People who have lost their right hand below the elbow need an electric hand to hold cutlery, bottles, tools and doors. It is worked by two skin electrodes in the forearm socket. We make prosthetic components and sell them through orthopaedic workshops, which fit and service the hand with ordinary tools.

It pinches between the thumb and the first two fingers, looks and feels like a hand of size 7 3/4, and wears a cosmetic glove. It must keep its grip when the current stops. The wearer must still be able to free it with the other hand, without power or tools, and misuse must not break it.

The socket supplies 7.2 V and two electrode signals through a four-pole connector (1.3 mm pins on a 3.4 × 2 mm grid). The wrist unit takes a male M12 × 1.5 thread standing 13.5 mm beyond the hand's rim, and its 40 mm head enters the rim by 5.5 mm. The cable passes through that thread, with at least 100 mm free. The rim is 52 mm across, to match the forearm.

| Target or limit | Value |
|---|---|
| Volume | 1,000 a year |
| Opening between the pads | 100 mm |
| Pinch force | 90 N |
| Load held by friction | 3 kg |
| Full stroke, nothing gripped | 1.2 s at most |
| Battery current, short peaks | 1.5 A at most |
| Grip with the current off | held |
| Press to free a dead hand | 100 N at most |
| Mass, without glove | 460 g at most |
| Width over the knuckles | 85 mm at most |
| Rim to fingertips, at any opening | 175 mm at most |
| Temperature | 0 to 70 °C |
| Drop | 1 m |
| Works cost | 1,200 euros at most |

The designer's answer:

**What the pinch asks of the joints**

With a friction of 0.5, two pads at 90 N hold 2 × 0.5 × 90 / 9.81 = 9.2 kg, three times the 3 kg load.

If only the fingers moved, their pads, 58 mm from the pivot, would have to swing at least 118° to open 100 mm. I let the thumb swing against them through a crossed four-bar: cranks of 11 mm, a coupler of 27.3 mm and pivots 36.5 mm apart. The fingers then need 55.5° and the thumb about 60°. The pads part by about 105 mm per radian.

By virtual work, 90 N costs 9.0 N m at the finger pivot when wide open and 9.9 N m at most. I design for 11.1 N m, leaving about 1.2 N m for skin and link friction.

**Main choices**

| Question | Chosen | Loses |
|---|---|---|
| Motor's place | along the hand, with a bevel pair | Across the palm it saves the bevel pair. But motor and gears are 52 mm long, so the frame would be 61 mm wide with its cheeks, against 36 mm, and mass is tight |
| Speed and force | gear that shifts itself | One fast ratio needs 19 mN m at 60 % efficiency, above the motor's stall torque. A larger motor would draw nearly 3 A |
| Holding | roller lock | A self-locking worm wastes over half the motor's torque |
| Ring and little finger | sprung wires that follow | Driven bars add mass and cost and take no part in the pinch |

**Two gears for one small motor**

The motor is 17 × 24 mm, with 10,300 rpm free and 13.8 mN m at stall. Three planetary stages of 6:1 and a bevel pair of 4.5:1 make 972:1. At 8,260 rpm the fingers turn at 51°/s, so 55.5° takes 1.1 s.

A fourth stage of 4.75:1 turns as a block while a slit spring cage drags its ring along. At an estimated 13 N on the tips the cage slips and rollers wedge the ring, giving 4,617:1. Full grip needs 11.1 / 4,617 = 2.4 mN m without losses. I allow an efficiency of only 0.36, which gives 6.7 mN m and about 1 A. The strong gear alone could not pass 13.4°/s, or 4.1 s a stroke.

**Holding, slipping and letting go**

The back lock sits before the last 162:1, where full grip is only 11.1 / 162 = 69 mN m. Its 8° ramps hold from a friction of tan 4° = 0.07. The motor should free it under load up to about 0.11, an estimate still to be tested. That narrow window rules out grease with solid lubricants.

The output stages' ring gear can turn, but a sprung pawl holds it in one of twelve notches:

- When the motor grips with 14 N m, the ring sees 3.0 N m, or 224 N at 13.5 mm.
- On 27° flanks with a friction of 0.12, this lifts the pawl with 82 N. The spring gives 83 N, set by an M8 screw.
- Forced from outside, gear friction adds, and I expect slip at up to 17 N m, about 160 N prying the pads apart.

Pressing the pawl's tail through the back of the skin frees the fingers. Lifting it raises the spring to 110 N at 10.2 mm from the pivot. Pressed 13.5 mm out, the tail needs 83 N; at its very end, 19.5 mm out, 58 N.

**Load path from pinion to pads**

| Place | Load at full grip | What takes it |
|---|---|---|
| Bevel teeth | 11.1 / 0.0195 m = 570 N | case-hardened steel, 6 mm face |
| Pinion nose | 360 N | 3 × 3 mm bush, 40 MPa |
| Pinion bearing | 270 N | 688 ball bearing |
| Coupler, hand wide open | 522 N of thrust | 3.5 × 4 mm waist, 37 MPa |
| Finger bar | 90 N × 26 mm | 54 mm³ beside a drilled hole, 43 MPa |

The bevel wheel is a seven-tooth sector, dowelled to the finger hub. Its pinion pushes the drive head sideways, so the ulnar frame's walls rise as braces beside the wheel. Shims swapped between the hub's ends set the mesh.

The pads end closing. A post in the frame ends opening, and stops the wheel 2° after closing if a pad is missing.

**Skin and wrist**

Silicone stays supple from 0 to 70 °C, whereas soft PVC stiffens in the cold. The skin's cuff grips the base plate's 46 mm rim, and a wrist ring squeezes it there by 18 %.

The hollow stud's weakest place is its relief, 9.9 mm outside and 6.5 mm inside. With 3 kg at the pads and the hand's own weight it sees about 3.8 N m / 79 mm³ = 48 MPa.

**Pieces at 1,000 a year**

| Family | Material | Process and what it asks |
|---|---|---|
| Frame halves | aluminium 7075-T6 | milled, anodised; 3.2 mm inner corners, access from parting, back and foot, and from the palm for the clutch spring |
| Digit bars | aluminium 7075-T6 | milled from plate; 5 mm thick along the digit |
| Finger hub, drive head | aluminium 7075-T6 | turned, milled, hard anodised with seats masked |
| Base plate | aluminium 6061-T6 | turned, milled, anodised |
| Suns, output planets, ring gear, lock housing, cam, shift ring, pawl, bevel pair | 16MnCr5 | cut, case-hardened; working faces ground where needed |
| Motor pinion, carriers, thumb axle | 42CrMo4 | turned; pinion hobbed |
| Other planets; shift cage; stud | phosphor bronze | hobbed; turned and slit; turned |
| Coupler, cable clamp | stainless 304 | laser-cut |
| Finger wires | stainless spring steel 301 | bent from 2 mm wire |
| Shell; tip caps | silicone; NBR | moulded |
| Wrist ring; board cover | PA6; ABS | turned; injection moulded |
| Motor flange | aluminium 7075-T6 | turned |
| Thrust plate; lock and pawl springs | spring steel | laser-cut; coiled |
| Plug body; plug sleeve and cable collar; contacts | PA6; TPU; phosphor bronze | moulded; moulded; turned |
| Clamp pad; control board | NBR; FR4 | laser-cut; soldered |

Die-cast frames would need two sets of dies for 1,000 of each half a year, and casting alloys are weaker than 7075. The cost aim therefore favours milling.

Motor, bearing, bushes, rollers, pins, shims, clips, screws and switch are bought.

**Cable and board**

A flat cable with four AWG26 cores runs from the plug through collar and stud. It is clamped on the base plate and climbs to a 24 × 30 mm board on the thumb side. Two leads go on to the motor. No wire crosses a moving joint. The slide switch works at any opening.

**Assembly and service**

1. Build shift stage and lock in their open housing, and try them there.
2. Build pinion, output stages and pawl into the drive head, and screw both units together.
3. Lay finger group, drive and thumb into the ulnar half, and close the frame.
4. Add thumb axle, pawl spring, index bar, wires and caps, and set the slip torque.
5. Bond the stud into the base plate, thread and clamp the cable, screw on the frame, and fit the board.
6. Pull on the shell like a glove and fit the wrist ring.

Service starts by taking off ring and shell. Hex keys and pliers undo the screws and clips; how a workshop draws off the pressed index bar, to open the frame, is still to be settled.

**Check against the brief**

| Target | Verdict |
|---|---|
| 1,000 a year | not shown: the processes suit small series, but machine and assembly hours must be added up |
| 100 mm opening | to be measured: on paper, tip centres 117 mm apart less 16 mm of half tips leave about 101 mm |
| 90 N | to be tested; torque and current suffice on paper |
| 3 kg | met on paper: 30 N of pinch holds it at a friction of 0.5 |
| 1.2 s | not shown: 55.5 / 51 = 1.09 s, but the motor's speed under the skin's drag is assumed, and run-up is left out; to be timed in the skin |
| 1.5 A | about 1 A at full grip; starting could draw 2 A, so the board must limit the motor to 1.3 A; that circuit isn't in the model yet, and is to be tested |
| Grip held without current | to be tested with the chosen grease |
| 100 N to free | 83 N plus the skin's resistance; to be tested |
| 460 g | missed: the pieces add up to about 505 g |
| 85 mm width | met, about 77 mm |
| 175 mm length | met, about 160 mm with the hand open |
| Wrist and connector | met: M12 × 1.5, 13.5 mm beyond the rim; 43 mm bore for the 40 mm head; 52 mm rim; 122 mm of free cable; 1.3 mm pins on a 3.4 × 2 mm grid, two of them for the electrode signals |
| 0 to 70 °C | to be tested, grease above all |
| 1 m drop | to be tested |
| Misuse | open: the clutch spares forced fingers, but side loads and blows on bars, wires and stud must be worked out |
| Glove, size 7 3/4 | open: no glove is drawn; its fit over the shell and its drag have to be tried |
| 1,200 euros | not costed; one motor, bent wires and no casting dies serve it, but pieces and labour must be priced before release |

The excess mass is the price of a steel gear column with shift, lock and clutch. Before release the shell's 2.7 mm wall and the frame's cheeks must become thinner and lose 505 - 460 = 45 g; how far each can go has to be tried, as a thin skin tears sooner and a thin frame yields more under the pinion's push. The model still has the 2.7 mm wall and the thicker cheeks. The bevel teeth are the other weak spot: I estimate 1,450 MPa of contact pressure at full grip and 1,800 MPa when the hand is forced open. They need a life test, and if they pit, their 6 mm face must widen.

design.py (build123d, millimetres) builds the pieces and their assembly, and ends with product, the parts list, where each made piece names the folder of its shop programs. Its other words: bodies: what moves as one, the first standing still; joins: how the copies of a body hold; joints: a tree, each at 0 in the pose drawn; after: joints that move first; stops: copies that meet at the end of a range; loops: pins that close a linkage; couples: gears, screws, belts and cables; followers: pushed along until they touch; springs: their two ends; order: each copy with the way it comes from, and how far; show: about six seconds of the product at work; stands: false if it is held, hung or bolted down; mounted: what a wall, door or bench holds; along: threaded on before the wire is fixed; planet: wheels on a carrier; pushed: stays until it is moved on; part_of: the larger machine; limbs: a latch, tab or flap that bends as part of its piece; yearly: how many are made in a year; spec: the ratings, loads, sizes and flows of such a product; drives: what moves each axis; tools: tool points with their payload; harnesses: wires and cables with their ends, holds and runs, cut to length; tolerances: datums, sizes and fits that matter, by piece. Part 1 of 3:

FILE: design.py
"""Myoelectric prosthetic hand, right, size 7 3/4, with threaded stud: one motor closes two fingers against the thumb inside a soft shell."""
from math import acos, asin, atan, comb, cos, degrees, hypot, pi, radians, remainder, sin, tan, tau

from build123d import *

# Z runs along the stud to the fingertips and counts from the cuff's rim; +X is the back of the hand, +Y the little finger's side.
RIM = 98

SKIN_WALL, WRIST_WALL, CLEFT_WALL, CLEFT_SIDE_WALL, WRIST_D = 2.7, 4, 10, 4.2, 51  # how far the inside's net lies under the outside's
# Heel of the hand, from the wrist up: z, x0, x1, y0, y1, and how far the section has changed from round to the palm's
HEEL = [(21, -31, 24, -27, 29, 0.05), (34, -34.5, 22.5, -29, 33, 0.25), (48, -40.5, 22, -31, 37, 0.5), (62, -49, 21.5, -32.5, 41, 0.8)]
# Digits, from the palm to the tip: middle x, y, z, width, depth, lean towards -X, and at the pads how much fuller than an oval they are.
# The fingers' first three rows form the palm
INDEX = [(-3, -21, 77.5, 24, 45.5, -13), (1, -21, 90, 23, 37, 4), (-1, -20.5, 103.5, 21, 28, 10), (-6.5, -20.5, 115, 19, 23.5, 23),
         (-10.5, -20.5, 124, 19, 22, 34), (-13, -20, 128.5, 18, 18.5, 44), (-17, -20, 130.5, 18.5, 19, 52), (-27, -19.5, 136.5, 18, 18.5, 68, 0.1),
         (-37.5, -19.5, 138, 17.5, 15, 74, 0.2), (-44, -19.5, 141, 13, 10.5, 79)]
MIDDLE = [(-3.5, 0, 80.5, 20, 46, -9), (1.5, 0, 96.5, 20, 37.5, 3), (0.5, 0, 108.5, 20, 28.5, 7), (-3.5, 0, 119, 19, 23, 21),
          (-7.5, 0, 128, 19, 21, 33), (-13, 0, 133.5, 19, 19.5, 52), (-24.5, -0.5, 137.5, 18, 18, 74, 0.1), (-35, -1, 138, 17.5, 16, 82, 0.23),
          (-40, -1, 139.5, 14.5, 11.5, 84, 0.1)]
RING = [(-1, 18, 77, 18, 40, -2), (1.5, 18.5, 94, 18, 35, -4), (0, 19, 106, 18, 26, 5), (-4, 19, 117.5, 17, 21, 20),
        (-6.5, 18.5, 126.5, 17, 20, 32), (-10.5, 18.5, 131.5, 17, 18.5, 48), (-18.5, 18, 135.5, 16.5, 16.5, 69), (-26, 17.5, 137, 15.5, 15, 77),
        (-32.5, 17, 137.5, 12, 11, 79)]
LITTLE = [(0.5, 35, 72, 16, 32, 0), (0, 35.5, 87.5, 16, 29, 0), (-1, 35.5, 99, 16, 22, 6), (-3, 36, 106, 15, 18, 20),
          (-6, 36, 113.5, 15, 17, 30), (-9, 35.5, 117.5, 15, 16, 40), (-13, 35.5, 122, 14.5, 14.5, 46), (-17.5, 35, 125, 14, 13.5, 48),
          (-21, 35, 129, 11, 10, 49)]
THUMB = [(-36, -10, 71.5, 37, 40.5, 28), (-46.5, -10, 77, 31, 29, 34), (-54.5, -10, 83.5, 26, 19, 21), (-60.5, -10.5, 93, 24, 18.5, 19),
         (-63, -10.5, 96.5, 23.5, 16.5, 17), (-64, -10.7, 100, 25.5, 18, 15, 0.15), (-67, -10.7, 111, 25.5, 16, 17, 0.23), (-71, -10.7, 117.5, 21, 11.5, 20, 0.1)]
WEB_FILL = [(-1, -1, 0), (0, -1, 1), (-1, 0, 1.5), (-1, 1, 0), (-1, 4, -1)]  # fills the crease between thumb and palm
FURROW_X, FURROW_Y, FURROW_CREST, FURROW_PITCH, FURROW_DEPTH, FURROW_BOW, FURROW_FIELD = -32.5, -10.2, 85, 5, 0.9, 60, (17, 29)

# ---- Wrist
CUFF_D, CUFF_BORE = 52, 43
BAND_FOOT, BAND_TOP, BAND_WALL, BAND_WEBS = 2.5, 10, 1, (2.5, 1.8)  # broad and narrow web
PLATE_D, PLATE_RIM_D, PLATE_RIM_T, PLATE_Z, PLATE_T = 42, 46, 2, 5.5, 6
CUFF_SQUEEZE = 0.45  # 18 % of the wall between the plate's rim and the wrist ring
STUD_D, STUD_PITCH, STUD_END, STUD_BORE = 12, 1.5, -13.5, 6.5  # M12 x 1.5, the European wrist units' thread
THREAD_CREST_D, THREAD_DEPTH, THREAD_ROOT, STUD_RELIEF = 11.9, 0.93, 0.3, 2.5  # ISO 965 6g: pitch diameter 10.92
STUD_SEAT_D, STUD_HEAD_D, STUD_HEAD_AF, STUD_HEAD_T = 12.5, 17, 14, 1.6
COLLAR_D, COLLAR_T, COLLAR_SPIGOT, COLLAR_FLARE = 9.8, 2, 3, 20  # passes the 10.38 core of the wrist unit's thread
CABLE_W, CABLE_T = 4.5, 0.9  # clamp, collar and sleeve open a fifth less than the flat cable, 4 x AWG26, is thick
CLAMP_Y, CLAMP_SPAN, CLAMP_W, CLAMP_T, CLAMP_HOLE, PAD_T = -7, 23, 5, 1, 4.6, 0.5
CHANNEL_DEPTH = CABLE_T + PAD_T
PLUG_W, PLUG_T, PLUG_L, PLUG_R, PLUG_NOSE = 7.5, 5.5, 11, 1.5, 3
PLUG_KEY = (1.4, 0.7)  # rib on the far side, so that the plug enters one way only
SLEEVE_W, SLEEVE_T, SLEEVE_L, SLEEVE_SPIGOT, PLUG_ROOM = 6.6, 4.2, 10.5, 3, (6, 3.8, 0.6)
CONTACT_D, CONTACT_OUT, CONTACT_GRID = 1.3, 3.7, (3.4, 2)
CUP_BORE, CUP_D, CUP_L = 0.7, 1.6, 2  # solder cups
PLUG_X, PLUG_Y, PLUG_YAW, PLUG_LEAN, PLUG_ROLL = -29.2, -25.5, 30, -87, -35
CABLE_OUTSIDE = [(2, -2, -26), (6, -6, -41), (10, -10, -55), (12, -14, -67), (13, -16, -79), (11, -18, -88), (6, -18, -95), (-1, -18, -98), (-8, -19, -97)]
CABLE_FREE, CABLE_LEAVES, COLLAR_TURN = 122, [0.3, 0.4, -0.9], -20
CABLE_INSIDE, LEADS_WAY = [(2, -19.5, 29), (0, -16, 17)], [(-5, -19.5, 30), (-1.5, -15, 22)]
PLATE_TOP = PLATE_Z + PLATE_T
STUD_SEAT_TOP = PLATE_TOP - CHANNEL_DEPTH - STUD_HEAD_T

# ---- Fits
RUN, PRESS, SPIGOT_PRESS, BOND, END_PLAY, LEAD_IN = 0.04, 0.03, 0.05, 0.03, 0.1, 0.3
M3_CLEAR, M3_SINK, M2_CLEAR, M2_SINK = 3.4, 6.8, 2.4, 4.7
REAMER_STEP = 0.02  # bought pins grip in a hole so much under size, and slip in one so much over

# ---- Four-bar: 100 mm of clear opening between the pads, and 105 mm of their travel a radian within 6 %
FINGER_PIVOT, THUMB_PIVOT = (-3, 88), (-33.5, 68)
CRANK, FINGER_CRANK_ANGLE, THUMB_CRANK_ANGLE = 11, 170, -20
FINGER_RANGE, THUMB_RANGE, OVERRUN = (-15.5, 40), (-15, 45.5), 2  # the pads end closing; the frame stops the wheel so much later
COUPLER_T, COUPLER_EYE, COUPLER_WAIST, FORK_W = 4, 8.2, 3.5, 4.4  # the waist clears the hub when the hand is open
AXLE_D, COUPLER_PIN = 5, (4, 10)  # both coupler pins lie in forks
CLIP_GROOVE, CLIP_GROOVE_W, CLIP_D, CLIP_T, CLIP_LAND = 3.2, 0.65, 7, 0.6, 1  # DIN 6799

# ---- Digit bars about their pivots: corners (x, z, radius), holes (x, z, d), tip (x, z, lean)
BAR_T, INDEX_Y, THUMB_Y, FINGER_TIP = 5, -20.7, -10.7, (-30.5, 49.8, 80)
INDEX_BAR = [(-16, 50, 15), (-2.5, 39, 18), (6.5, 15, 30), (10.3, -9.3, 8), (-10.3, -9.3, 8), (-6, 18, 30), (-10, 33, 12), (-19, 43, 15)]
INDEX_HOLES = [(0.3, 13.5, 6), (-1.8, 22, 5), (-4.4, 30, 4), (-8.3, 37, 4), (-13.6, 42.8, 3)]
MIDDLE_BAR = [(-14, 50.5, 15), (0, 43, 18), (7, 19, 5), (16.7, 11.4, 0), (11.7, 7.2, 3.5), (12, -12, 11.9), (-12, -12, 12), (-15.4, 4.2, 4), (-6, 14, 8), (-8, 37, 12), (-17, 44, 12)]
MIDDLE_HOLES = [(0.8, 17, 6), (-0.6, 25, 5), (-2.4, 32.5, 5), (-5.3, 40, 4), (-11.5, 44.6, 3)]
THUMB_BAR = [(-26, 29, 20), (-18, 12, 16), (3, 6, 10), (9, -1, 0), (8, -6.5, 0), (-6, -6, 10), (-24, 9, 20), (-33, 27, 20)]
THUMB_HOLES, THUMB_TIP = [(-10.5, 3.8, 6), (-17.5, 8.5, 4), (-22.7, 14.2, 3), (-25.7, 20.2, 3)], (-33.4, 41.2, 18)
THUMB_HUB_D, THUMB_HUB_L, THUMB_FORK_FOOT = 11, 13, 5.5
TANG_W, CAP_BACK, CAP_SOCKET, CAP_EDGE = 5, 7, 8, 2.7
FINGER_CAP, THUMB_CAP = (9.2, 11.5, 1), (9.2, 19, 0)  # depth, width, offset: the fingers' pads stand towards each other, and the thumb's pad faces both
COUPLER_Y = -(BAR_T + FORK_W) / 2
FORK_Y = COUPLER_Y - FORK_W / 2
# Hairpins of ring and little finger: y on the hub, lean towards the thumb, stem, radius and angle of the curl, tip
WIRE_D, WIRE_R, WIRE_FOOT, RING_WIRE, LITTLE_WIRE = 2, 2.5, 3, (24.5, 9, 34, 18, 80, 8), (35, -1, 20, 20, 48, 8)

# ---- Finger hub
HUB_D, ULNAR_JOURNAL_D, INDEX_SQUARE, INDEX_THREAD, HUB_TIP = 12, 10, 9, (4, 12), 39.5
FLANGE_D, FLANGE_PCD, FLANGE_DOWELS, FLANGE_SCREWS, FLANGE_FLAT, HUB_FORK_FOOT = 24, 18, (110, 285), (70, 250), 8, 6.3
WEB_Y, WEB_T, WHEEL_DOWEL, HEEL_REACH = 7, 3, (3, 20), 19
SHIM_T = 0.3  # DIN 988; rings of 0.1 to 0.5 are swapped from end to end to set the bevel pair's mesh
RADIAL_SHIM, ULNAR_SHIM = (HUB_D, 18, SHIM_T), (ULNAR_JOURNAL_D, 16, SHIM_T)
RADIAL_BUSH, ULNAR_BUSH, HUB_BUSH_L, HUB_BUSH_T = (HUB_D, 14, 20), (ULNAR_JOURNAL_D, 12, 18), 7, 1  # bore, outside, flange

# ---- Gearing: 6 x 6 x 6 x 4.5 = 972 in the fast gear, 4.75 times as much in the strong one; all of it is greased
PRESSURE_ANGLE, MODULE, BACKLASH, RING_ADDENDUM = radians(20), 0.4, 0.03, 0.75
SUN, PLANET, RING_GEAR, SHIFT_PLANET, SHIFT_RING = (12, 0.3), (24, -0.3), (60, -0.3), (16, 0.25), (45, 0.25)  # teeth, profile shift
BEVEL_ANGLE, BEVEL_MODULE, BEVEL_BACKLASH, BEVEL_FACE, ROOT_W, ROOT_CLEARANCE = radians(25), 1.25, 0.07, 6, 1, radians(0.7)
PINION, WHEEL = (8, 0.15, 1.1), (36, -0.15, 0.6)  # teeth, profile shift, addendum
SECTOR_FROM, SECTOR_TEETH = 45, 7
SECTOR_GAPS = [SECTOR_FROM + k * 360 / WHEEL[0] for k in range(SECTOR_TEETH + 1)]
BEVEL_RATIO = WHEEL[0] / PINION[0]
PINION_TURN = (90 - SECTOR_FROM) * BEVEL_RATIO % (360 / PINION[0])  # of its teeth against its square
ORBIT, SHIFT_ORBIT = MODULE * (SUN[0] + PLANET[0]) / 2, MODULE * (SHIFT_RING[0] - SHIFT_PLANET[0]) / 2
WHEEL_R = BEVEL_MODULE * WHEEL[0] / 2

# ---- Drive unit, from the motor's face up
MOTOR_D, MOTOR_L, MOTOR_SHAFT_D, MOTOR_FLAT, MOTOR_PILOT_D, MOTOR_PCD = 17, 24, 2, 0.25, 6, 12
MOTOR_FLANGE_T, PLANET_W, OUTPUT_PLANET_W, CARRIER_T, CLAW_PLATE_T, OUTPUT_CARRIER_T, THRUST_T = 1.6, 2, 3, 2, 2, 2.5, 0.3
SUN_W, OUTPUT_SUN_W, SUN_STUB_D = 2.5, 3.1, 5
PLANET_PIN, OUTPUT_PIN = (2.5, 4), (3, 5)  # d, length; pressed down to the anvil, flush with the carrier's back
HOUSING_D, RACE_D, CARRIER_D, OUTPUT_CARRIER_D, CLAW_BORE, CAGE_D, SUN_WAY = 28, 25.2, 22.6, 21.6, 22.6, 24.9, 6
HOUSING_FLANGE_AF, HOUSING_FLANGE_T, SPIGOT_L, HOUSING_SCREWS, HOUSING_THREAD = 29.4, 1.5, 3, (135, 315), 5.5
HEAD_D, HEAD_AF, HEAD_T, HEAD_PCD, RING_D = 40, 30, 5.5, 34, 27.94
DOME_D, NOSE_BOSS_D, WINDOW_Y, CARRIER_BOSS_D, SQUARE, SHAFT_SQUARE = 19, 9, 2.8, 10.4, 6.5, 6.42
NOSE_WALL, NOSE_BLEND = 1, 5.5  # the window's edge swells round the nose bush, inside the wheel's teeth
# Roller locks of shift stage and back lock: ramps at 8 degrees, which hold from a friction of 0.07 and let go under full grip up to 0.11,
# in a grease without solid lubricants; angles from the middle of each of the three pockets
ROLLER_D, LOCK_W, ROLLER_AT, WEDGE, CAM_R, CLAW, LUG_AT, CAM_FILLET = 2, 2, 15, 8, 10.7, (21.5, 38), 43, 0.8
CAGE_WALL, CAGE_SPREAD, CAGE_SLIT = 0.8, 0.7, 2  # the carrier spreads the cage's bore by so much
CAGE_CLAW = (23, 36.5)  # where the cage's claws stand once it is spread
LOCK_SPRING_D, LOCK_SPRING_WIRE, LOCK_SPRING_COILS, LOCK_SPRING_FREE, LOCK_SPRING_AT = 1.6, 0.12, 12, 5, 11.55  # 0.05 N: a lock runs free with 1 mN m of drag
BEARING, PLANET_BUSH, NOSE_BUSH, COUPLER_BUSH, THUMB_BUSH = (8, 16, 5), (3, 4.5, 3), (3, 4.5, 3), (4, 5.5, 4), (5, 7, 5)  # bore, outside, length
PINION_SEAT_D, SHOULDER = BEARING[0] + 0.004, (10, 1)  # k5
CAGE_BORE, CLAW_H = CARRIER_D - CAGE_SPREAD, LOCK_W - END_PLAY
STAGE_1 = MOTOR_FLANGE_T + END_PLAY
CARRIER_1 = STAGE_1 + PLANET_W + END_PLAY
SHIFT_Z = CARRIER_1 + CARRIER_T + END_PLAY
CLAW_Z = SHIFT_Z + LOCK_W + END_PLAY
LOCK_Z = CLAW_Z + CLAW_PLATE_T + END_PLAY
HOUSING_L = LOCK_Z + LOCK_W + END_PLAY
STAGE_2 = HOUSING_L + THRUST_T + END_PLAY
CARRIER_2 = STAGE_2 + PLANET_W + END_PLAY
STAGE_3 = CARRIER_2 + CARRIER_T + END_PLAY
CARRIER_3 = STAGE_3 + OUTPUT_PLANET_W + END_PLAY
HEAD_Z = CARRIER_3 + OUTPUT_CARRIER_T + END_PLAY
APEX = HEAD_Z + BEARING[2] + SHOULDER[1] + WHEEL_R
NOSE_Z = APEX - WHEEL_R + BEVEL_FACE + LEAD_IN
HEAD_FOOT, HEAD_TOP, RING_L = HOUSING_L - SPIGOT_L, HEAD_Z + HEAD_T, HEAD_Z - END_PLAY - STAGE_2
ROLLER_ORBIT = (RACE_D - ROLLER_D) / 2
RAMP, RAMP_ANGLES = ROLLER_ORBIT * cos(radians(WEDGE)) - ROLLER_D / 2, [120 * k + side * (ROLLER_AT - WEDGE) for k in range(3) for side in (-1, 1)]
LOCK_SPRING_L = 2 * ROLLER_ORBIT * sin(radians(ROLLER_AT)) - ROLLER_D
DRIVE_X, DRIVE_Z = FINGER_PIVOT[0], FINGER_PIVOT[1] - APEX

# ---- Safety clutch: a sprung pawl holds the output stages' ring gear, and is set to let it slip when the motor grips with 14 N m; it slips either way. The fingers stay in
# time with their wheel, and the pawl drops into the next notch. A press of 60 N on its tail, through the back of the shell, frees the fingers altogether
NOTCHES, NOTCH_AT, NOTCH_DEPTH, NOTCH_FLOOR, NOTCH_FLANK, NOTCH_R, NOTCH_L = 12, 8, 0.9, 1.2, 27, 0.55, 2.9
PAWL_AT, PAWL_T, PAWL_PAD_T, PAWL_PAD_FROM, PAWL_EYE, PAWL_PIN, PAWL_LIFT, PAWL_SLOT = 45, 2.5, 4.5, 7, 5.8, (3, 16), 6.5, (28, 11.5)  # slot: angle, distance of its floor
PAWL_BACK = -2  # the face on which the spring bears; with the corners (x, y, radius) it counts from the pivot
PAWL = [(5.2, -11.3, 1), (4.6, -2, 8), (2.6, 7, 6), (4.6, 13.5, 3), (0, 19.5, 2), (PAWL_BACK, 19.5, 0.5), (PAWL_BACK, 0, 0), (0, -2.6, 0), (1.3, -6.5, 8)]
PAWL_SPRING_D, PAWL_SPRING_WIRE, PAWL_SPRING_COILS, PAWL_SPRING_FREE, PAWL_SPRING_L, PAWL_SPRING_Y = 6.5, 1.2, 6, 16.5, 13, 22.2
ADJUSTER, ADJUSTER_THREAD, SPRING_BORE, LUG_W, LUG_BACK, LUG_END = (8, 8), 10, 6.8, 12, 28, -12  # M8 set screw
PAWL_Z, PAWL_PIVOT = HEAD_Z - END_PLAY - PAWL_T, (HEAD_PCD / 2 * cos(radians(PAWL_AT)), HEAD_PCD / 2 * sin(radians(PAWL_AT)))
SPRING_X, SPRING_Z = DRIVE_X + PAWL_PIVOT[0] + PAWL_BACK, DRIVE_Z + PAWL_Z + PAWL_T / 2
LUG_FACE = SPRING_X - (LUG_BACK - PAWL_PIVOT[1]) * tan(radians(PAWL_LIFT))  # stops the pressed pawl

# ---- Frame halves, parted through the drive: corners (x, z, radius), and depths from the parting
FRAME_BACK, CHEEK_T, MOTOR_FLOOR, RAIL_T, EAR_T, CORNER = 18, 4.5, 10, 8, 4, 3.2
FRAME_SPINE = [(-18, 24, 5), (-10.5, PLATE_TOP, 1), (10.5, PLATE_TOP, 1), (12, 18, 5), (12, 33, 10), (14.5, 46, 10), (15, 72, 10), (16, 79, 5), (16, 87, 3), (-1, 100, 9), (-13.5, 95, 9)]
RADIAL_EDGE = [(-15, 79, 10), (-40.5, 73.5, 6), (-38, 62, 6), (-26, 49, 10), (-26, 41, 5), (-20.5, 33, 10)]
ULNAR_EDGE = [(-22, 72, 5), (-30, 75.5, 5), (-39, 71.5, 5), (-39, 62, 8), (-26, 46, 10), (-25, 40, 5), (-20, 33.5, 10)]
WALL_X, WALL_Z, WALL_LEAN, RELIEF_Y, EAR_X, RAIL_X, RAIL_TOP, POST_FEET = -21, (46, 65), 8, 16, -28, -26, 56.5, (23, 17)
BRACE, BRACE_COVE = [(-34, 88), (-14, WALL_Z[1])], 3  # the ulnar wall, which bears the pinion's force, rises beside the wheel's rim and runs into the cheek with a radius
DORSAL_BRACE = [(1.7, 62), (16.7, 72.5)]  # the wall opposite bears that force at the open stop, and rises likewise above the pawl's way
STOP_POST, STOP_R = (13, 83), 3
FRAME_SCREWS, FRAME_DOWELS, FOOT_GRID = [(-15, 28), (9, 29), (-22.5, 53), STOP_POST], [(9, 22), (-22.3, 45)], (14, 28)
CABLE_WINDOW = [(-4, 5, 0), (4, 5, 0), (4, 30, CORNER), (-10, 30, CORNER), (-10, 23, CORNER), (-4, 23, 1)]
RADIAL_WINDOWS, ULNAR_WINDOWS = [(-11, 5, 38, 52), (-9, 5, 56, 64)], [(-10, 3, 22, 31), (-11, 5, 38, 49), (-6, 9, 69.5, 76.5)]  # x0, x1, z0, z1
DOWEL, WASHER, TAP_DEPTH = (3, 8), (4.3, 12, 1), 8
CHEEK_Y, CHEEK_BOSS = FRAME_BACK - CHEEK_T, HUB_BUSH_L - HUB_BUSH_T - CHEEK_T
HUB_SHOULDERS = (HUB_BUSH_L + SHIM_T + END_PLAY - FRAME_BACK, CHEEK_Y - HUB_BUSH_T - SHIM_T)
HUB_END = INDEX_Y - BAR_T / 2 + 0.2

# ---- Board and cover on the thumb side, about the board's middle
BOARD_AT, BOARD_SIZE, BOARD_T, BOARD_R, BOARD_BOSS = (-6, 61), (24, 30), 1, 2.5, (5, 0.8)
BOARD_HOLES, SWITCH_AT, SWITCH_BODY, SWITCH_TRAVEL, SWITCH_PITCH = [(8.5, 11.5), (-8.5, -4)], (-5.5, 11.7), (8.5, 3.7, 3.5), 2, 2.5
CABLE_SOCKET_X, MOTOR_SOCKET_X = 5, -6.2
COVER_WALL, COVER_ROOM, COVER_SKIRT, COVER_GAP, COVER_WELL, DRAFT = 1, 3.8, 1.4, 0.2, 4.4, 1


def polar(r, angle):
    return r * cos(radians(angle)), r * sin(radians(angle))


HOUSING_HOLES = [polar(HEAD_PCD / 2, angle) for angle in HOUSING_SCREWS]
FINGER_PIN, THUMB_PIN = polar(CRANK, FINGER_CRANK_ANGLE), polar(CRANK, THUMB_CRANK_ANGLE)
COUPLER = Vector(FINGER_PIVOT) + Vector(FINGER_PIN) - Vector(THUMB_PIVOT) - Vector(THUMB_PIN)
UPWARD = (Align.CENTER, Align.CENTER, Align.MIN)


def outline(corners, plane=Plane.XZ):
    """A polygon whose corners (u, v, radius) are rounded."""
    with BuildSketch(mode=Mode.PRIVATE) as sketch:
        Polygon(*(c[:2] for c in corners), align=None)
        for u, v, radius in (c for c in corners if len(c) > 2 and c[2]):
            fillet(sketch.vertices().sort_by_distance((u, v, 0))[0], radius)
    return plane * sketch.sketch


def across(y):
    """The XZ plane at y; its normal points to -Y."""
    return Plane.XZ.offset(-y)


def sleeve_section(bore, d, length, lead=0):
    """Half section of a sleeve or pin that stands on z = 0, with lead-ins outside."""
    outside = [(d / 2 - lead, 0), (d / 2, lead), (d / 2, length - lead), (d / 2 - lead, length)] if lead else [(d / 2, 0), (d / 2, length)]
    return outline([(bore / 2, 0), *outside, (bore / 2, length)])


# ======== Soft shell


def digit_loop(row, count):
    """Control points round one row of a digit, from its +X side towards +Y."""
    x, y, z, width, depth, lean, full = (*row, 0)[:7]
    grow, across = 1.5 / (2 + cos(tau / count)), Vector(cos(radians(lean)), 0, sin(radians(lean)))
    return [Vector(x, y, z) + (Vector(0, width * sin(a)) + across * (depth * cos(a))) * grow * (1 + full * sin(2 * a) ** 2) for a in (tau * k / count for k in range(count))]


def hand_net():
    """The control net of the hand's outside: its points, quadrilaterals between the rows, and the thicker walls in the fingers' clefts."""
    points, quads = [], []

    def new(*more):
        points.extend(more)
        return list(range(len(points) - len(more), len(points)))

    def bridge(loops):
        quads.extend((a[k - 1], a[k], b[k], b[k - 1]) for a, b in zip(loops, loops[1:]) for k in range(len(a)))

    def crown(row):
        return Vector(-sin(radians(row[5])), 0, cos(radians(row[5]))) * (0.3 * row[4])

    # Palm: the four fingers side by side in one loop, along the back and home along the inside
    fingers, palm = (INDEX, MIDDLE, RING, LITTLE), []
    for r, full in enumerate((1, 1, 0.85)):
        loops = [digit_loop(rows[r], 8) for rows in fingers]
        clefts = [(a[2] + b[6]) / 2 for a, b in zip(loops, loops[1:])]
        back, inside = [loops[0][7], loops[0][0]], [loops[0][5], loops[0][4]]
        for a, b, cleft in zip(loops, loops[1:], clefts):
            back += [cleft + ((a[0] + b[0]) / 2 - cleft) * full, b[0]]
            inside += [cleft + ((a[4] + b[4]) / 2 - cleft) * full, b[4]]
        palm.append(new(*back, *loops[-1][1:4], *inside[::-1], loops[0][6]))
    for i, shift in zip(palm[0][18:13:-1], WEB_FILL):
        points[i] += Vector(shift)
    # Heel: from the round wrist to the loop round palm and ball of the thumb
    ball = new(*digit_loop(THUMB[0], 12)[3:10])
    top = palm[0][:15] + ball + palm[0][18:]
    (x0, x1), (y0, y1) = ((min(v), max(v)) for v in ([points[i].X for i in top], [points[i].Y for i in top]))
    level = sum(points[i].Z for i in top) / len(top)
    circle = [Vector(cos(tau * (k - 4) / 24), sin(tau * (k - 4) / 24)) for k in range(24)]
    shape = [Vector((2 * p.X - x0 - x1) / (x1 - x0), (2 * p.Y - y0 - y1) / (y1 - y0), p.Z - level) for p in (points[i] for i in top)]
    heel = [digit_loop((0, 0, BAND_TOP, WRIST_D, WRIST_D, 0), 24)]
    heel[0] = heel[0][-4:] + heel[0][:-4]
    for z, x0, x1, y0, y1, blend in HEEL:
        mixed = [c * (1 - blend) + s * blend for c, s in zip(circle, shape)]
        heel.append([Vector(x0 + (x1 - x0) * (p.X + 1) / 2, y0 + (y1 - y0) * (p.Y + 1) / 2, z + p.Z) for p in mixed])
    heel.insert(0, [a * 2 - b for a, b in zip(*heel[:2])])  # sets the slope at the wrist
    bridge([*(new(*loop) for loop in heel), top])
    bridge(palm)
    # Fingers, each closed by a dome
    root = palm[-1]
    sides = [root[19], *new(*clefts), root[9]]
    walls = dict.fromkeys(sides[1:-1], CLEFT_WALL)
    for f, rows in enumerate(fingers):
        first = [root[2 * f + 1], root[2 * f + 2], sides[f + 1], root[16 - 2 * f], root[17 - 2 * f], root[18 - 2 * f], sides[f], root[2 * f]]
        loops = [first, *(new(*digit_loop(row, 8)) for row in rows[len(palm):])]
        bridge(loops)
        walls.update({above: CLEFT_SIDE_WALL for below, above in zip(first, loops[1]) if below in sides[1:-1]})
        last, (tip,) = loops[-1], new(Vector(rows[-1][:3]) + crown(rows[-1]) * 1.7)
        quads.extend((last[k - 2], last[k - 1], last[k], tip) for k in range(0, 8, 2))
    # Thumb, which shares the web with the palm
    web = palm[0][18:13:-1]
    loops = [web[2:] + ball + web[:2], *(new(*digit_loop(row, 12)) for row in THUMB[1:])]
    bridge(loops)
    last, middle = loops[-1], Vector(THUMB[-1][:3])
    tip = new(*(middle + (points[last[3 * k + 1]] - middle) * 0.45 + crown(THUMB[-1]) for k in range(4)))
    for k in range(4):
        quads.extend([(last[3 * k], last[3 * k + 1], last[3 * k + 2], tip[k]), (last[3 * k - 1], last[3 * k], tip[k], tip[k - 1])])
    return points, [*quads, tuple(tip)], walls


def hand_patches(points, quads):
    """The 4 x 4 poles of the smooth patch on each quadrilateral of a net."""
    corners = [q[k:] + q[:k] for q in quads for k in range(4)]
    around = {}
    for a, b, _, _ in corners:
        around.setdefault(a, []).append(b)
    inner = {(a, b): (points[a] * len(around[a]) + (points[b] + points[d]) * 2 + points[c]) / (len(around[a]) + 5) for a, b, c, d in corners}
    before = {(a, d): inner[a, b] for a, b, _, d in corners}
    node = {a: sum((inner[a, b] for b in others[1:]), inner[a, others[0]]) / len(others) for a, others in around.items()}
    edge = {pair: (inner[pair] + before[pair]) / 2 for pair in inner if pair in before}
    return [[[node[a], edge[a, d], edge[d, a], node[d]], [edge[a, b], inner[a, b], inner[d, a], edge[d, c]],
             [edge[b, a], inner[b, c], inner[c, d], edge[c, d]], [node[b], edge[b, c], edge[c, b], node[c]]] for a, b, c, d in quads if (a, b) in edge]


def furrow_depth(p):
    """How far the furrows of the web sink the skin at a point."""
    across = (p.X - FURROW_X - (p.Z - FURROW_CREST + 8) ** 2 / (2 * FURROW_BOW)) / FURROW_PITCH
    reach = min(1 - hypot((p.X - FURROW_X) / FURROW_FIELD[0], (p.Z - FURROW_CREST) / FURROW_FIELD[1]), (FURROW_Y - p.Y) / FURROW_FIELD[0] + 1)
    return FURROW_DEPTH * sin(pi * across) ** 4 * sin(pi / 2 * min(max(reach / 0.3, 0), 1)) ** 2


def furrowed(poles, degree=24):
    """A patch with the furrows pressed into it."""
    def blend(weights, grid):
        for _ in range(2):
            grid = [[sum(w * v for w, v in zip(row, line)) for line in grid] for row in weights]
        return grid

    if not any(furrow_depth(p) for line in poles for p in line) and min((p - Vector(FURROW_X, FURROW_Y, FURROW_CREST)).length for line in poles for p in line) > 35:
        return poles
    steps = range(degree + 1)
    finer = [[comb(3, i) * comb(degree - 3, k - i) / comb(degree, k) if k >= i else 0 for i in range(4)] for k in steps]
    fine = [[Vector(p) for p in zip(*lines)] for lines in zip(*(blend(finer, [[tuple(p)[c] for p in line] for line in poles]) for c in range(3)))]
    sink = wanted = [[furrow_depth(p) for p in line] for line in fine]
    if not any(map(any, wanted)):
        return poles
    basis = [[comb(degree, i) * (k / degree) ** i * (1 - k / degree) ** (degree - i) for i in steps] for k in steps]
    for _ in range(12):  # a surface follows its poles only part of the way
        sink = [[s + w - got for s, w, got in zip(*lines)] for lines in zip(sink, wanted, blend(basis, sink))]
    return [[p - Vector(0, p.Y - FURROW_Y, p.Z - FURROW_CREST + 22).normalized() * s for p, s in zip(*lines)] for lines in zip(fine, sink)]


def skin(inside=False):
    """The outer or the inner faces of the shell above the wrist ring, and their edge at the wrist."""
    points, quads, walls = hand_net()
    if inside:
        normals = [Vector() for _ in points]
        for a, b, c, d in quads:
            normal = (points[c] - points[a]).cross(points[d] - points[b]).normalized()
            for i in (a, b, c, d):
                normals[i] += normal
        inward = [n.normalized() * walls.get(i, SKIN_WALL) for i, n in enumerate(normals)]
        for (_, below, at, _), (_, _, above, _) in zip(quads[:24], quads[24:]):  # the wall thickens towards the cuff
            inward[at] = Vector(points[at].X, points[at].Y).normalized() * WRIST_WALL
            inward[below] = inward[at] * 2 - inward[above]
        points = [p - step for p, step in zip(points, inward)]
    patches = hand_patches(points, quads)
    wrist = Wire([Edge.make_bezier(*(line[0] for line in poles)) for poles in patches[:24]])
    return [Face.make_bezier_surface(poles if inside else furrowed(poles)) for poles in patches], wrist


def cuff_section():
    """The cuff's outside upward, with the wrist ring's two grooves, and its inside downward, with the base plate's groove."""
    r, bore, rim, edge = CUFF_D / 2, CUFF_BORE / 2, PLATE_RIM_D / 2 - CUFF_SQUEEZE, 0.5
    outside = [(r - edge, 0), (r, edge), (r, BAND_FOOT), *band_inside()]
    inside = [(bore + edge, BAND_TOP), (bore, PLATE_Z + PLATE_RIM_T), (rim, PLATE_Z + PLATE_RIM_T), (rim, PLATE_Z), (bore, PLATE_Z), (bore, edge), (bore + edge, 0)]
    return outside, inside


def band_inside():
    broad, narrow, wall = (CUFF_D / 2 - depth for depth in (*BAND_WEBS, BAND_WALL))
    low, high = BAND_FOOT + BAND_WALL, BAND_TOP - BAND_WALL
    return [(broad, BAND_FOOT), (broad, low), (wall, low), (wall, high), (narrow, high), (narrow, BAND_TOP)]


def make_soft_shell():
    (outer, outer_edge), (inner, inner_edge), (outside, inside) = skin(), skin(inside=True), cuff_section()
    with BuildPart() as shell:
        add(Solid(Shell([*outer, *inner, Face(outer_edge, [inner_edge])])))
        revolve(outline(outside + inside))
    return shell.part


# ======== Wrist and plug


def band_section():
    r = CUFF_D / 2
    return outline([*band_inside(), (r - LEAD_IN, BAND_TOP), (r, BAND_TOP - LEAD_IN), (r, BAND_FOOT + LEAD_IN), (r - LEAD_IN, BAND_FOOT)])


def make_wrist_ring():
    with BuildPart() as ring:
        revolve(band_section())
    return ring.part


def stud_section():
    r, root, seat, bore, top = THREAD_CREST_D / 2, STUD_D / 2 - THREAD_DEPTH - 0.1, (STUD_SEAT_D - RUN) / 2, STUD_BORE / 2, STUD_SEAT_TOP + STUD_HEAD_T
    return outline([(bore + LEAD_IN, STUD_END), (root, STUD_END), (r, STUD_END + r - root), (r, PLATE_Z - STUD_RELIEF), (root, PLATE_Z - STUD_RELIEF), (root, PLATE_Z),
                    (seat - LEAD_IN, PLATE_Z), (seat, PLATE_Z + LEAD_IN), (seat, STUD_SEAT_TOP), (STUD_HEAD_D / 2, STUD_SEAT_TOP), (STUD_HEAD_D / 2, top),
                    (bore + 1.5, top), (bore, top - 1.5), (bore, STUD_END + LEAD_IN)])


def make_stud():
    root, crest, start = STUD_D / 2 - THREAD_DEPTH, STUD_D / 2 + 0.1, STUD_END - STUD_PITCH / 2
    mouth = THREAD_ROOT / 2 + (crest - root) * tan(radians(30))
    with BuildPart(mode=Mode.PRIVATE) as turn:
        with BuildLine():
            Helix(STUD_PITCH, STUD_PITCH, root)
        sweep(outline([(root, -THREAD_ROOT / 2), (crest, -mouth), (crest, mouth), (root, THREAD_ROOT / 2)]), is_frenet=True)
    with BuildPart() as stud:
        revolve(stud_section())
        for k in range(round((PLATE_Z - STUD_RELIEF - STUD_END) / STUD_PITCH) + 1):
            add(Pos(0, 0, start + k * STUD_PITCH) * turn.part, mode=Mode.SUBTRACT)
        with Locations((0, 0, STUD_SEAT_TOP)), GridLocations(STUD_HEAD_AF + 4, 0, 2, 1):
            Box(4, STUD_HEAD_D, STUD_HEAD_T, align=UPWARD, mode=Mode.SUBTRACT)
    return stud.part


def plate_section():
    bore, r, rim = STUD_SEAT_D / 2, PLATE_D / 2, PLATE_RIM_D / 2
    return outline([(bore, 0), (rim - LEAD_IN, 0), (rim, LEAD_IN), (rim, PLATE_RIM_T - LEAD_IN), (rim - LEAD_IN, PLATE_RIM_T), (r, PLATE_RIM_T), (r, PLATE_T - LEAD_IN),
                    (r - LEAD_IN, PLATE_T), (bore, PLATE_T)])


def make_base_plate():
    with BuildPart() as plate:
        revolve(plate_section())
        with BuildSketch(Plane.XY.offset(PLATE_T)):  # pocket that keys the stud's head
            RectangleRounded(STUD_HEAD_AF + END_PLAY, STUD_HEAD_D + 1, CORNER)
        extrude(amount=STUD_SEAT_TOP - PLATE_TOP, mode=Mode.SUBTRACT)
        with Locations((0, -PLATE_D / 2, PLATE_T)):  # cable channel
            Box(CABLE_W, PLATE_D, 2 * CHANNEL_DEPTH, mode=Mode.SUBTRACT)
        with Locations((0, CLAMP_Y, PLATE_T)), GridLocations(CLAMP_SPAN, 0, 2, 1):
            Hole(1, CLAMP_HOLE)
        with Locations(Rot(180, 0, 0)), GridLocations(*FOOT_GRID, 2, 2):
            CounterSinkHole(M3_CLEAR / 2, M3_SINK / 2, counter_sink_angle=90)
    return plate.part


def make_cable_clamp():
    with BuildPart() as clamp:
        with BuildSketch():
            SlotCenterToCenter(CLAMP_SPAN, CLAMP_W)
            with GridLocations(CLAMP_SPAN, 0, 2, 1):
                Circle(M2_CLEAR / 2, mode=Mode.SUBTRACT)
        extrude(amount=CLAMP_T)
    return clamp.part


def make_clamp_pad():
    with BuildPart() as pad:
        Box(CABLE_W - 3 * END_PLAY, CLAMP_W, PAD_T, align=UPWARD)
    return pad.part


def make_cable_collar():
    with BuildPart() as collar:
        revolve(outline([(0, -COLLAR_T), (COLLAR_D / 2 - 0.2, -COLLAR_T, 0.8), (COLLAR_D / 2, 0), ((STUD_BORE - RUN) / 2, 0), (STUD_BORE / 2 - 0.06, COLLAR_SPIGOT, LEAD_IN), (0, COLLAR_SPIGOT)]))
        with BuildSketch() as way:
            RectangleRounded(CABLE_W, CABLE_T, 0.4)
        extrude(amount=COLLAR_SPIGOT, taper=-2 * DRAFT, mode=Mode.SUBTRACT)
        extrude(way.sketch, -COLLAR_T, taper=-COLLAR_FLARE, mode=Mode.SUBTRACT)
    return collar.part


def make_plug_body():
    with BuildPart() as plug:
        with BuildSketch():
            RectangleRounded(PLUG_W, PLUG_T, PLUG_R)
        extrude(amount=PLUG_L, taper=DRAFT / 2)
        chamfer(plug.edges().group_by(Axis.Z)[-1], 0.6)
        with BuildSketch(), Locations((0, PLUG_T / 2)):
            Rectangle(PLUG_KEY[0], 2 * PLUG_KEY[1])
        extrude(amount=PLUG_L - 1, taper=DRAFT / 2)
        with BuildSketch():  # room for the cores and the sleeve's spigot
            RectangleRounded(*PLUG_ROOM)
        extrude(amount=PLUG_L - PLUG_NOSE, taper=DRAFT / 2, mode=Mode.SUBTRACT)
        with GridLocations(*CONTACT_GRID, 2, 2):
            Hole((CONTACT_D + RUN) / 2)
    return plug.part


def make_plug_sleeve():
    with BuildPart() as sleeve:
        with BuildSketch():
            RectangleRounded(SLEEVE_W, SLEEVE_T, 1)
        extrude(amount=-SLEEVE_L, taper=DRAFT / 2)
        with BuildSketch():
            RectangleRounded(*PLUG_ROOM)
        extrude(amount=SLEEVE_SPIGOT, taper=DRAFT / 2)
        with BuildSketch(Plane.XY.offset(-SLEEVE_L)):
            RectangleRounded(CABLE_W, CABLE_T, 0.4)
        extrude(amount=SLEEVE_L, taper=-DRAFT / 2, mode=Mode.SUBTRACT)
        Box(SLEEVE_W, CABLE_T + 0.4, SLEEVE_SPIGOT, align=UPWARD, mode=Mode.SUBTRACT)
    return sleeve.part


def contact_section():
    r, tip = CONTACT_D / 2, CUP_L + PLUG_NOSE + CONTACT_OUT
    return outline([(0, 0), (CUP_D / 2, 0), (CUP_D / 2, CUP_L), (r, CUP_L), (r, tip - LEAD_IN), (r - LEAD_IN, tip), (0, tip)])


def make_plug_contact():
    with BuildPart() as contact:
        revolve(contact_section())
        Hole(CUP_BORE / 2, CUP_L - LEAD_IN)
    return contact.part


# ======== Frame


def pocket_end(z, way):
    """One end of the drive's pocket from -X to +X: a ledge between two lobes that clear the drive's corners."""
    x0, x1 = (DRIVE_X + side * (HEAD_AF / 2 + RUN) for side in (-1, 1))
    lobe, tip = 2 * CORNER + 0.1, z + way * (CORNER + 0.6)
    return [(x0, tip, CORNER), (x0 + lobe, tip, CORNER), (x0 + lobe, z, 0.5), (x1 - lobe, z, 0.5), (x1 - lobe, tip, CORNER), (x1, tip, CORNER)]


def frame_half(side):
    """What both halves share: outline, rooms for motor and gears, and the holes that join them. side: -1 radial, 1 ulnar."""
    way, (m0, m1), (post_x, post_z), far = (0, side, 0), (DRIVE_X + k * (MOTOR_D / 2 + 0.5) for k in (-1, 1)), STOP_POST, 60
    edge, windows, bush = (ULNAR_EDGE, ULNAR_WINDOWS, ULNAR_BUSH) if side > 0 else (RADIAL_EDGE, RADIAL_WINDOWS, RADIAL_BUSH)
    with BuildPart(mode=Mode.PRIVATE) as half:
        extrude(outline(FRAME_SPINE + edge), FRAME_BACK, dir=way)
        *foot, (x1, low, _) = pocket_end(DRIVE_Z, -1)
        lobes = [(x1, low), (x1, WALL_Z[0]), (foot[0][0] + CORNER, WALL_Z[0]), (foot[0][0] + CORNER, low)]
        motor_room = [(-far, 0), (far, 0), (far, POST_FEET[1]), (m1, POST_FEET[1], 1), (m1, low), *lobes, (m0, low), (m0, POST_FEET[0], 1), (-far, POST_FEET[0])]
        extrude(outline(motor_room), MOTOR_FLOOR, dir=way, mode=Mode.SUBTRACT)
        # The lock housing and the motor's flange stand on the lower ledge, and the drive head lies under the upper one
        gear_room = [*foot, (far, low), (far, WALL_Z[0]), (x1, WALL_Z[0]), *pocket_end(DRIVE_Z + HEAD_TOP + END_PLAY, 1)[::-1]]
        extrude(outline(gear_room), (HEAD_AF + RUN) / 2, dir=way, mode=Mode.SUBTRACT)
        with BuildSketch(Plane.XY.offset(WALL_Z[0])), Locations((DRIVE_X, 0)), GridLocations(HEAD_AF + 2 * RUN, 0, 2, 1):  # lead-in
            RegularPolygon(LEAD_IN, 4)
        extrude(amount=WALL_Z[1] - WALL_Z[0], mode=Mode.SUBTRACT)
        thumb_room = [(-far, far * 2), (-far, WALL_Z[0]), (RAIL_X, WALL_Z[0]), (RAIL_X, RAIL_TOP, CORNER), (0, RAIL_TOP), (0, WALL_Z[1])]
        palm = [(BRACE[0][0], far * 2), *BRACE, *DORSAL_BRACE] if side > 0 else thumb_room  # the ulnar thumb ear stays at the parting
        link_room = [*palm, (far, palm[-1][1]), (far, post_z - STOP_R), (post_x - STOP_R, post_z - STOP_R, STOP_R - 0.1),
                     (post_x - STOP_R, post_z + STOP_R, STOP_R - 0.1), (far, post_z + STOP_R), (far, far * 2)]
        extrude(outline(link_room), CHEEK_Y, dir=way, mode=Mode.SUBTRACT)
        with BuildSketch(across(FRAME_BACK if side > 0 else -CHEEK_Y)), Locations(FINGER_PIVOT):
            Circle(bush[1] / 2 + 2)
        extrude(amount=-CHEEK_BOSS)
        for x0, x1, z0, z1 in windows:
            extrude(outline([(x, z, CORNER) for x, z in ((x0, z0), (x1, z0), (x1, z1), (x0, z1))]), FRAME_BACK, dir=way, mode=Mode.SUBTRACT)
        with Locations(Plane.XZ):
            with Locations(FINGER_PIVOT):
                Hole(bush[1] / 2)
            with Locations(THUMB_PIVOT):
                Hole(AXLE_D / 2)
            with Locations(*FRAME_DOWELS):
                Hole((DOWEL[0] - side * REAMER_STEP) / 2, DOWEL[1] / 2 + 1)
        with Locations((0, side * FOOT_GRID[1] / 2, PLATE_TOP)), GridLocations(FOOT_GRID[0], 0, 2, 1):
            Hole(1.5, TAP_DEPTH)
    return half.part


def switch_room():
    """The slot that clears the switch's pins."""
    with BuildSketch(Plane.XZ, mode=Mode.PRIVATE) as room, Locations(BOARD_AT), Locations(SWITCH_AT):
        SlotCenterToCenter(2 * SWITCH_PITCH, 4)
    return room.sketch


def make_radial_frame():
    with BuildPart() as frame:
        add(frame_half(-1))
        extrude(outline(CABLE_WINDOW), FRAME_BACK, dir=(0, -1, 0), mode=Mode.SUBTRACT)
        with Locations(Plane.XZ), Locations(*FRAME_SCREWS):
            Hole(M3_CLEAR / 2)
        with Locations(across(-FRAME_BACK)), Locations(BOARD_AT):
            with Locations(*BOARD_HOLES):
                Cylinder(BOARD_BOSS[0] / 2, BOARD_BOSS[1], align=UPWARD)
                Hole(1)
        extrude(switch_room(), FRAME_BACK, mode=Mode.SUBTRACT)
    return frame.part


def brace_foot(brace):
    """The line in which a wall of the ulnar half meets the cheek."""
    return Edge.make_line(*((x, CHEEK_Y, z) for x, z in brace))


def make_ulnar_frame():
    far, low, high = 60, SPRING_Z - CORNER - 0.8, SPRING_Z + CORNER - 0.7
    with BuildPart() as frame:
        add(frame_half(1))
        for brace in (BRACE, DORSAL_BRACE):
            fillet(min(frame.edges(), key=lambda edge: brace_foot(brace).distance_to(edge.center())), BRACE_COVE)
        with Locations(Plane.XZ), Locations(*FRAME_SCREWS):
            Hole(1.5, TAP_DEPTH + 1)
        # The back falls towards the hollow of the palm, and the wall thickens towards its top
        steps = [(RELIEF_Y, WALL_X, WALL_Z[1], WALL_LEAN), (CHEEK_Y, WALL_X, WALL_Z[1], 0), (RAIL_T, WALL_X, RAIL_TOP, -WALL_LEAN), (EAR_T, EAR_X, RAIL_TOP, 0)]
        for level, x, knee, lean in steps:
            hollow = [(-far, 0), (x, 0), (x, knee), (x + far * tan(radians(lean)), knee + far), (-far, knee + far)]
            extrude(outline(hollow, across(level)), FRAME_BACK, dir=(0, 1, 0), mode=Mode.SUBTRACT)
        pawl_way = [(LUG_FACE + 0.2, low, CORNER), (far, low), (far, high), (LUG_FACE + 0.2, high, CORNER)]
        extrude(outline(pawl_way), FRAME_BACK, dir=(0, 1, 0), mode=Mode.SUBTRACT)
        with BuildSketch(across(FRAME_BACK)), Locations(((LUG_END + LUG_FACE) / 2, SPRING_Z)):  # lug for the pawl's spring and its adjuster
            RectangleRounded(LUG_FACE - LUG_END, LUG_W, 1)
        extrude(amount=FRAME_BACK - LUG_BACK)
        with Locations(Plane((LUG_END, PAWL_SPRING_Y, SPRING_Z), z_dir=(-1, 0, 0))):
            CounterBoreHole(SPRING_BORE / 2, ADJUSTER[0] / 2, ADJUSTER_THREAD)
    return frame.part


# ======== Drive unit


def tooth_ring(teeth, flank, root=None):
    """A toothed outline. flank: three points (radius, half angle) from foot to tip; root: the radius in the middle of a gap."""
    def at(r, angle):
        return r * cos(angle), r * sin(angle)

    (foot, wide), (tip, narrow), half = flank[0], flank[-1], pi / teeth
    with BuildSketch(mode=Mode.PRIVATE) as sketch:
        with BuildLine():
            for mid in (2 * half * k for k in range(teeth)):
                for side in (-1, 1):
                    ThreePointArc(*(at(r, mid + side * angle) for r, angle in flank))
                ThreePointArc(at(tip, mid - narrow), at(tip, mid), at(tip, mid + narrow))
                ThreePointArc(at(foot, mid + wide), at(root or foot, mid + half), at(foot, mid + 2 * half - wide))
        make_face()
    return sketch.sketch


def gear_outline(gear, backlash=BACKLASH, addendum=1, dedendum=1.25):
    """An involute spur gear with a tooth on +X."""
    teeth, shift = gear
    pitch = MODULE * teeth / 2
    base, root, tip = pitch * cos(PRESSURE_ANGLE), pitch + MODULE * (shift - dedendum), pitch + MODULE * (shift + addendum)

    def half_angle(r):
        roll = acos(min(base / r, 1))
        return (pi / 2 + 2 * shift * tan(PRESSURE_ANGLE) - backlash / MODULE) / teeth + tan(PRESSURE_ANGLE) - PRESSURE_ANGLE - tan(roll) + roll

    foot = root + 0.2 * MODULE * (dedendum > 1)  # the gap's floor is rounded
    return tooth_ring(teeth, [(r, half_angle(r)) for r in (foot, (foot + tip) / 2, tip)], root)


def ring_opening(gear):
    """The opening of an internal gear with a tooth on +X."""
    return Rot(0, 0, 180 / gear[0]) * gear_outline(gear, -BACKLASH, 1.2, RING_ADDENDUM)


def ring_bore(gear):
    return MODULE * (gear[0] + 2 * (gear[1] - RING_ADDENDUM))


def sun_socket():
    """The opening that takes a sun's stub by its teeth; a sun's full teeth can't enter it."""
    with BuildSketch(mode=Mode.PRIVATE) as socket:
        add(gear_outline(SUN, BACKLASH - RUN, 1.05, 1.2))
        Circle((SUN_STUB_D + RUN) / 2, mode=Mode.INTERSECT)
    return socket.sketch


def spur_gear(gear, width, bore=0):
    with BuildPart() as wheel:
        extrude(gear_outline(gear), width, dir=(0, 0, 1))
        if bore:
            Hole(bore / 2)
    return wheel.part


def flatted_shaft():
    with BuildSketch(mode=Mode.PRIVATE) as section:
        Circle(MOTOR_SHAFT_D / 2)
        with Locations((MOTOR_SHAFT_D - MOTOR_FLAT, 0)):
            Rectangle(MOTOR_SHAFT_D, MOTOR_SHAFT_D, mode=Mode.SUBTRACT)
    return section.sketch


def make_motor_pinion():
    with BuildPart() as pinion:
        extrude(gear_outline(SUN), PLANET_W, dir=(0, 0, 1))
        extrude(flatted_shaft(), PLANET_W, mode=Mode.SUBTRACT)
    return pinion.part


def stub_sun(width):
    """A sun whose turned-down stub fills the socket of its carrier, and whose shoulder stops on it."""
    with BuildPart() as sun:
        extrude(gear_outline(SUN), CARRIER_T + width, dir=(0, 0, 1))
        revolve(sleeve_section(SUN_STUB_D, 2 * SUN_STUB_D, CARRIER_T), mode=Mode.SUBTRACT)
    return sun.part


def make_sun_gear():
    return stub_sun(SUN_W)


def make_output_sun_gear():
    return stub_sun(OUTPUT_SUN_W)


def make_planet_gear():
    return spur_gear(PLANET, PLANET_W, PLANET_PIN[0] + RUN)


def make_shift_planet_gear():
    return spur_gear(SHIFT_PLANET, LOCK_W, PLANET_PIN[0] + RUN)


def make_output_planet_gear():
    return spur_gear(PLANET, OUTPUT_PLANET_W, PLANET_BUSH[1])

def make_planet_carrier():
    with BuildPart() as carrier:
        revolve(sleeve_section(0, CARRIER_D, CARRIER_T, LEAD_IN))
        extrude(sun_socket(), CARRIER_T, both=True, mode=Mode.SUBTRACT)
        with PolarLocations(ORBIT, 3):
            Hole((PLANET_PIN[0] - REAMER_STEP) / 2)
    return carrier.part


def make_output_carrier():
    with BuildPart() as carrier:
        revolve(sleeve_section(0, OUTPUT_CARRIER_D, OUTPUT_CARRIER_T - LEAD_IN, LEAD_IN))
        Cylinder(CARRIER_BOSS_D / 2, OUTPUT_CARRIER_T, align=UPWARD)  # meets the bearing's inner ring only
        Box(SQUARE, SQUARE, OUTPUT_CARRIER_T, align=UPWARD, mode=Mode.SUBTRACT)
        with PolarLocations(ORBIT, 3):
            Hole((OUTPUT_PIN[0] - REAMER_STEP) / 2)
    return carrier.part


def claw_gaps(z, claw=CLAW, curl=1):
    """What is cut from a rim to leave six claws: three gaps for the rollers and three for the cam's lugs. A free band curls further round from +X than a spread one."""
    with BuildSketch(Plane.XY.offset(z), mode=Mode.PRIVATE) as gaps:
        for pocket in range(0, 360, 120):
            for edges in ((-claw[0], claw[0]), (claw[1], 120 - claw[1])):
                start, end = (curl * remainder(pocket + edge, 360) for edge in edges)
                Polygon(polar(CAM_R, start), polar(RACE_D, start), polar(RACE_D, end), polar(CAM_R, end), align=None)
    return gaps.sketch


def make_shift_cage():
    """A slit spring band, drawn free, that grips the first carrier with 13 mN m. It takes the shift ring along up to 13 N at the tips; then it slips, and the rollers hold the ring.

    The slit lies under a lug of the ring, and the claws are cut so that they stand evenly when the band is spread.
    """
    with BuildPart() as cage:
        revolve(sleeve_section(CAGE_BORE, CAGE_BORE + 2 * CAGE_WALL, CARRIER_T + CLAW_H))
        extrude(claw_gaps(CARRIER_T, CAGE_CLAW, (CARRIER_D + CAGE_WALL) / (CAGE_BORE + CAGE_WALL)), LOCK_W, mode=Mode.SUBTRACT)
        with Locations((-CAGE_D / 2, 0)):
            Box(CAGE_D / 2, CAGE_SLIT, CARRIER_T, align=UPWARD, mode=Mode.SUBTRACT)
    return cage.part


def make_claw_carrier():
    """Carries the shift planets. Its claws push the back lock's rollers free before they drive the cam."""
    with BuildPart() as carrier:
        revolve(sleeve_section(SUN_WAY, CAGE_D, CLAW_PLATE_T))
        revolve(sleeve_section(CLAW_BORE, CAGE_D, CLAW_PLATE_T + CLAW_H))
        extrude(claw_gaps(CLAW_PLATE_T), LOCK_W, mode=Mode.SUBTRACT)
        with PolarLocations(SHIFT_ORBIT, 3):
            Hole((PLANET_PIN[0] - REAMER_STEP) / 2)
    return carrier.part


def cam_outline():
    """Three pockets between three lugs, each with a ramp for either sense of turning."""
    with BuildSketch(mode=Mode.PRIVATE) as cam:
        Circle(CAM_R)
        with PolarLocations(0, 3):
            Polygon((0, 0), polar(RACE_D, LUG_AT), polar(RACE_D, 120 - LUG_AT), align=None)
        Circle(CAGE_D / 2, mode=Mode.INTERSECT)
        fillet([v for v in cam.vertices() if abs(hypot(v.X, v.Y) - CAM_R) < 0.01 and abs(v.Y) > 0.01], CAM_FILLET)
        with Locations(*(Rot(0, 0, angle) * Pos(RAMP + 1, 0) for angle in RAMP_ANGLES)):
            Rectangle(2, 5, mode=Mode.SUBTRACT)
    return cam.sketch


def make_shift_ring():
    with BuildPart() as ring:
        extrude(cam_outline(), LOCK_W)
        extrude(ring_opening(SHIFT_RING), LOCK_W, both=True, mode=Mode.SUBTRACT)
    return ring.part


def make_lock_cam():
    with BuildPart() as cam:
        extrude(cam_outline(), LOCK_W)
        extrude(sun_socket(), LOCK_W, both=True, mode=Mode.SUBTRACT)
    return cam.part


def sleeve(bore, d, length, lead=0):
    with BuildPart() as piece:
        revolve(sleeve_section(bore, d, length, lead))
    return piece.part


def make_lock_spring():
    return sleeve(LOCK_SPRING_D - 2 * LOCK_SPRING_WIRE, LOCK_SPRING_D, LOCK_SPRING_L)


def make_thrust_plate():
    return sleeve(SUN_WAY, HOUSING_D - 0.3, THRUST_T)


def flange_section():
    bore, r = MOTOR_PILOT_D / 2, (RACE_D + SPIGOT_PRESS) / 2
    return outline([(bore, 0), (r, 0), (r, MOTOR_FLANGE_T - LEAD_IN), (r - LEAD_IN, MOTOR_FLANGE_T), (bore, MOTOR_FLANGE_T)])


def make_motor_flange():
    with BuildPart() as flange:
        revolve(flange_section())
        with Locations((0, 0, MOTOR_FLANGE_T)), PolarLocations(MOTOR_PCD / 2, 2):
            CounterSinkHole(M2_CLEAR / 2, M2_SINK / 2, counter_sink_angle=90)
    return flange.part


def housing_section():
    race, r, ledge, flange = RACE_D / 2, (HOUSING_D - RUN) / 2, STAGE_1 + PLANET_W, HEAD_FOOT - HOUSING_FLANGE_T
    return outline([(0, MOTOR_FLANGE_T), (race, MOTOR_FLANGE_T), (race, 0), (HOUSING_D / 2, 0), (HOUSING_D / 2, flange), (HEAD_D / 2 - 0.5, flange), (HEAD_D / 2 - 0.5, HEAD_FOOT),
                    (r, HEAD_FOOT), (r, HOUSING_L - LEAD_IN), (r - LEAD_IN, HOUSING_L), (race + LEAD_IN, HOUSING_L), (race, HOUSING_L - LEAD_IN), (race, ledge), (0, ledge)])


def square_cuts(z, across_flats):
    with BuildSketch(Plane.XY.offset(z), mode=Mode.PRIVATE) as cuts:
        Circle(across_flats)
        Rectangle(across_flats, across_flats, mode=Mode.SUBTRACT)
    return cuts.sketch


def make_lock_housing():
    """Ring gear of the first stage, and above it the race of both roller locks. Its flange is screwed to the drive head, and shuts the pawl's pin in."""
    with BuildPart() as housing:
        revolve(housing_section())
        extrude(ring_opening(RING_GEAR), HOUSING_L, both=True, mode=Mode.SUBTRACT)
        extrude(square_cuts(0, HOUSING_FLANGE_AF), HOUSING_L, mode=Mode.SUBTRACT)
        with Locations(*HOUSING_HOLES):
            Hole(M2_CLEAR / 2)
    return housing.part


def notch_corners(foot, top, radius):
    """Corners of the notch that the pawl lies in, between two heights above its floor."""
    floor = RING_D / 2 - NOTCH_DEPTH
    corners = [(Vector(floor + h, side * (NOTCH_FLOOR / 2 + h * tan(radians(NOTCH_FLANK)))).rotate(Axis.Z, NOTCH_AT), r)
               for h, side, r in ((top, 1, 0), (foot, 1, radius), (foot, -1, radius), (top, -1, 0))]
    return [(p.X, p.Y, r) for p, r in corners]


def make_ring_gear():
    """Ring of both output stages. It can turn in the drive head, and the pawl holds it by one of its notches."""
    with BuildPart() as ring:
        revolve(sleeve_section(0, RING_D, RING_L, LEAD_IN))
        extrude(ring_opening(RING_GEAR), RING_L, both=True, mode=Mode.SUBTRACT)
        notch = outline(notch_corners(0, 2 * NOTCH_DEPTH, NOTCH_R), Plane.XY)
        with BuildSketch(Plane.XY.offset(RING_L)), PolarLocations(0, NOTCHES):
            add(notch)
        extrude(amount=-NOTCH_L, mode=Mode.SUBTRACT)
    return ring.part


def make_clutch_pawl():
    """The pivot lies on the ring's tangent at the nose, so that both senses of turning lift it alike."""
    (x, y, _), *nose = ((x - PAWL_PIVOT[0], y - PAWL_PIVOT[1], r) for x, y, r in notch_corners(END_PLAY, NOTCH_DEPTH + 0.7, NOTCH_R - END_PLAY))
    with BuildPart() as pawl:
        with BuildSketch(Plane.XY.offset(PAWL_T)):
            add(outline([*PAWL, (x, y, 0.8), *nose], Plane.XY))
            Circle(PAWL_EYE / 2)
        extrude(amount=PAWL_PAD_T, dir=(0, 0, -1))
        with Locations((0, PAWL_PAD_FROM)):
            Box(HEAD_AF, HEAD_AF, PAWL_PAD_T, align=(Align.CENTER, Align.MAX, Align.MAX), mode=Mode.SUBTRACT)
        Hole((PAWL_PIN[0] + END_PLAY) / 2)
    return pawl.part


def make_pawl_spring():
    return sleeve(PAWL_SPRING_D - 2 * PAWL_SPRING_WIRE, PAWL_SPRING_D, PAWL_SPRING_L)
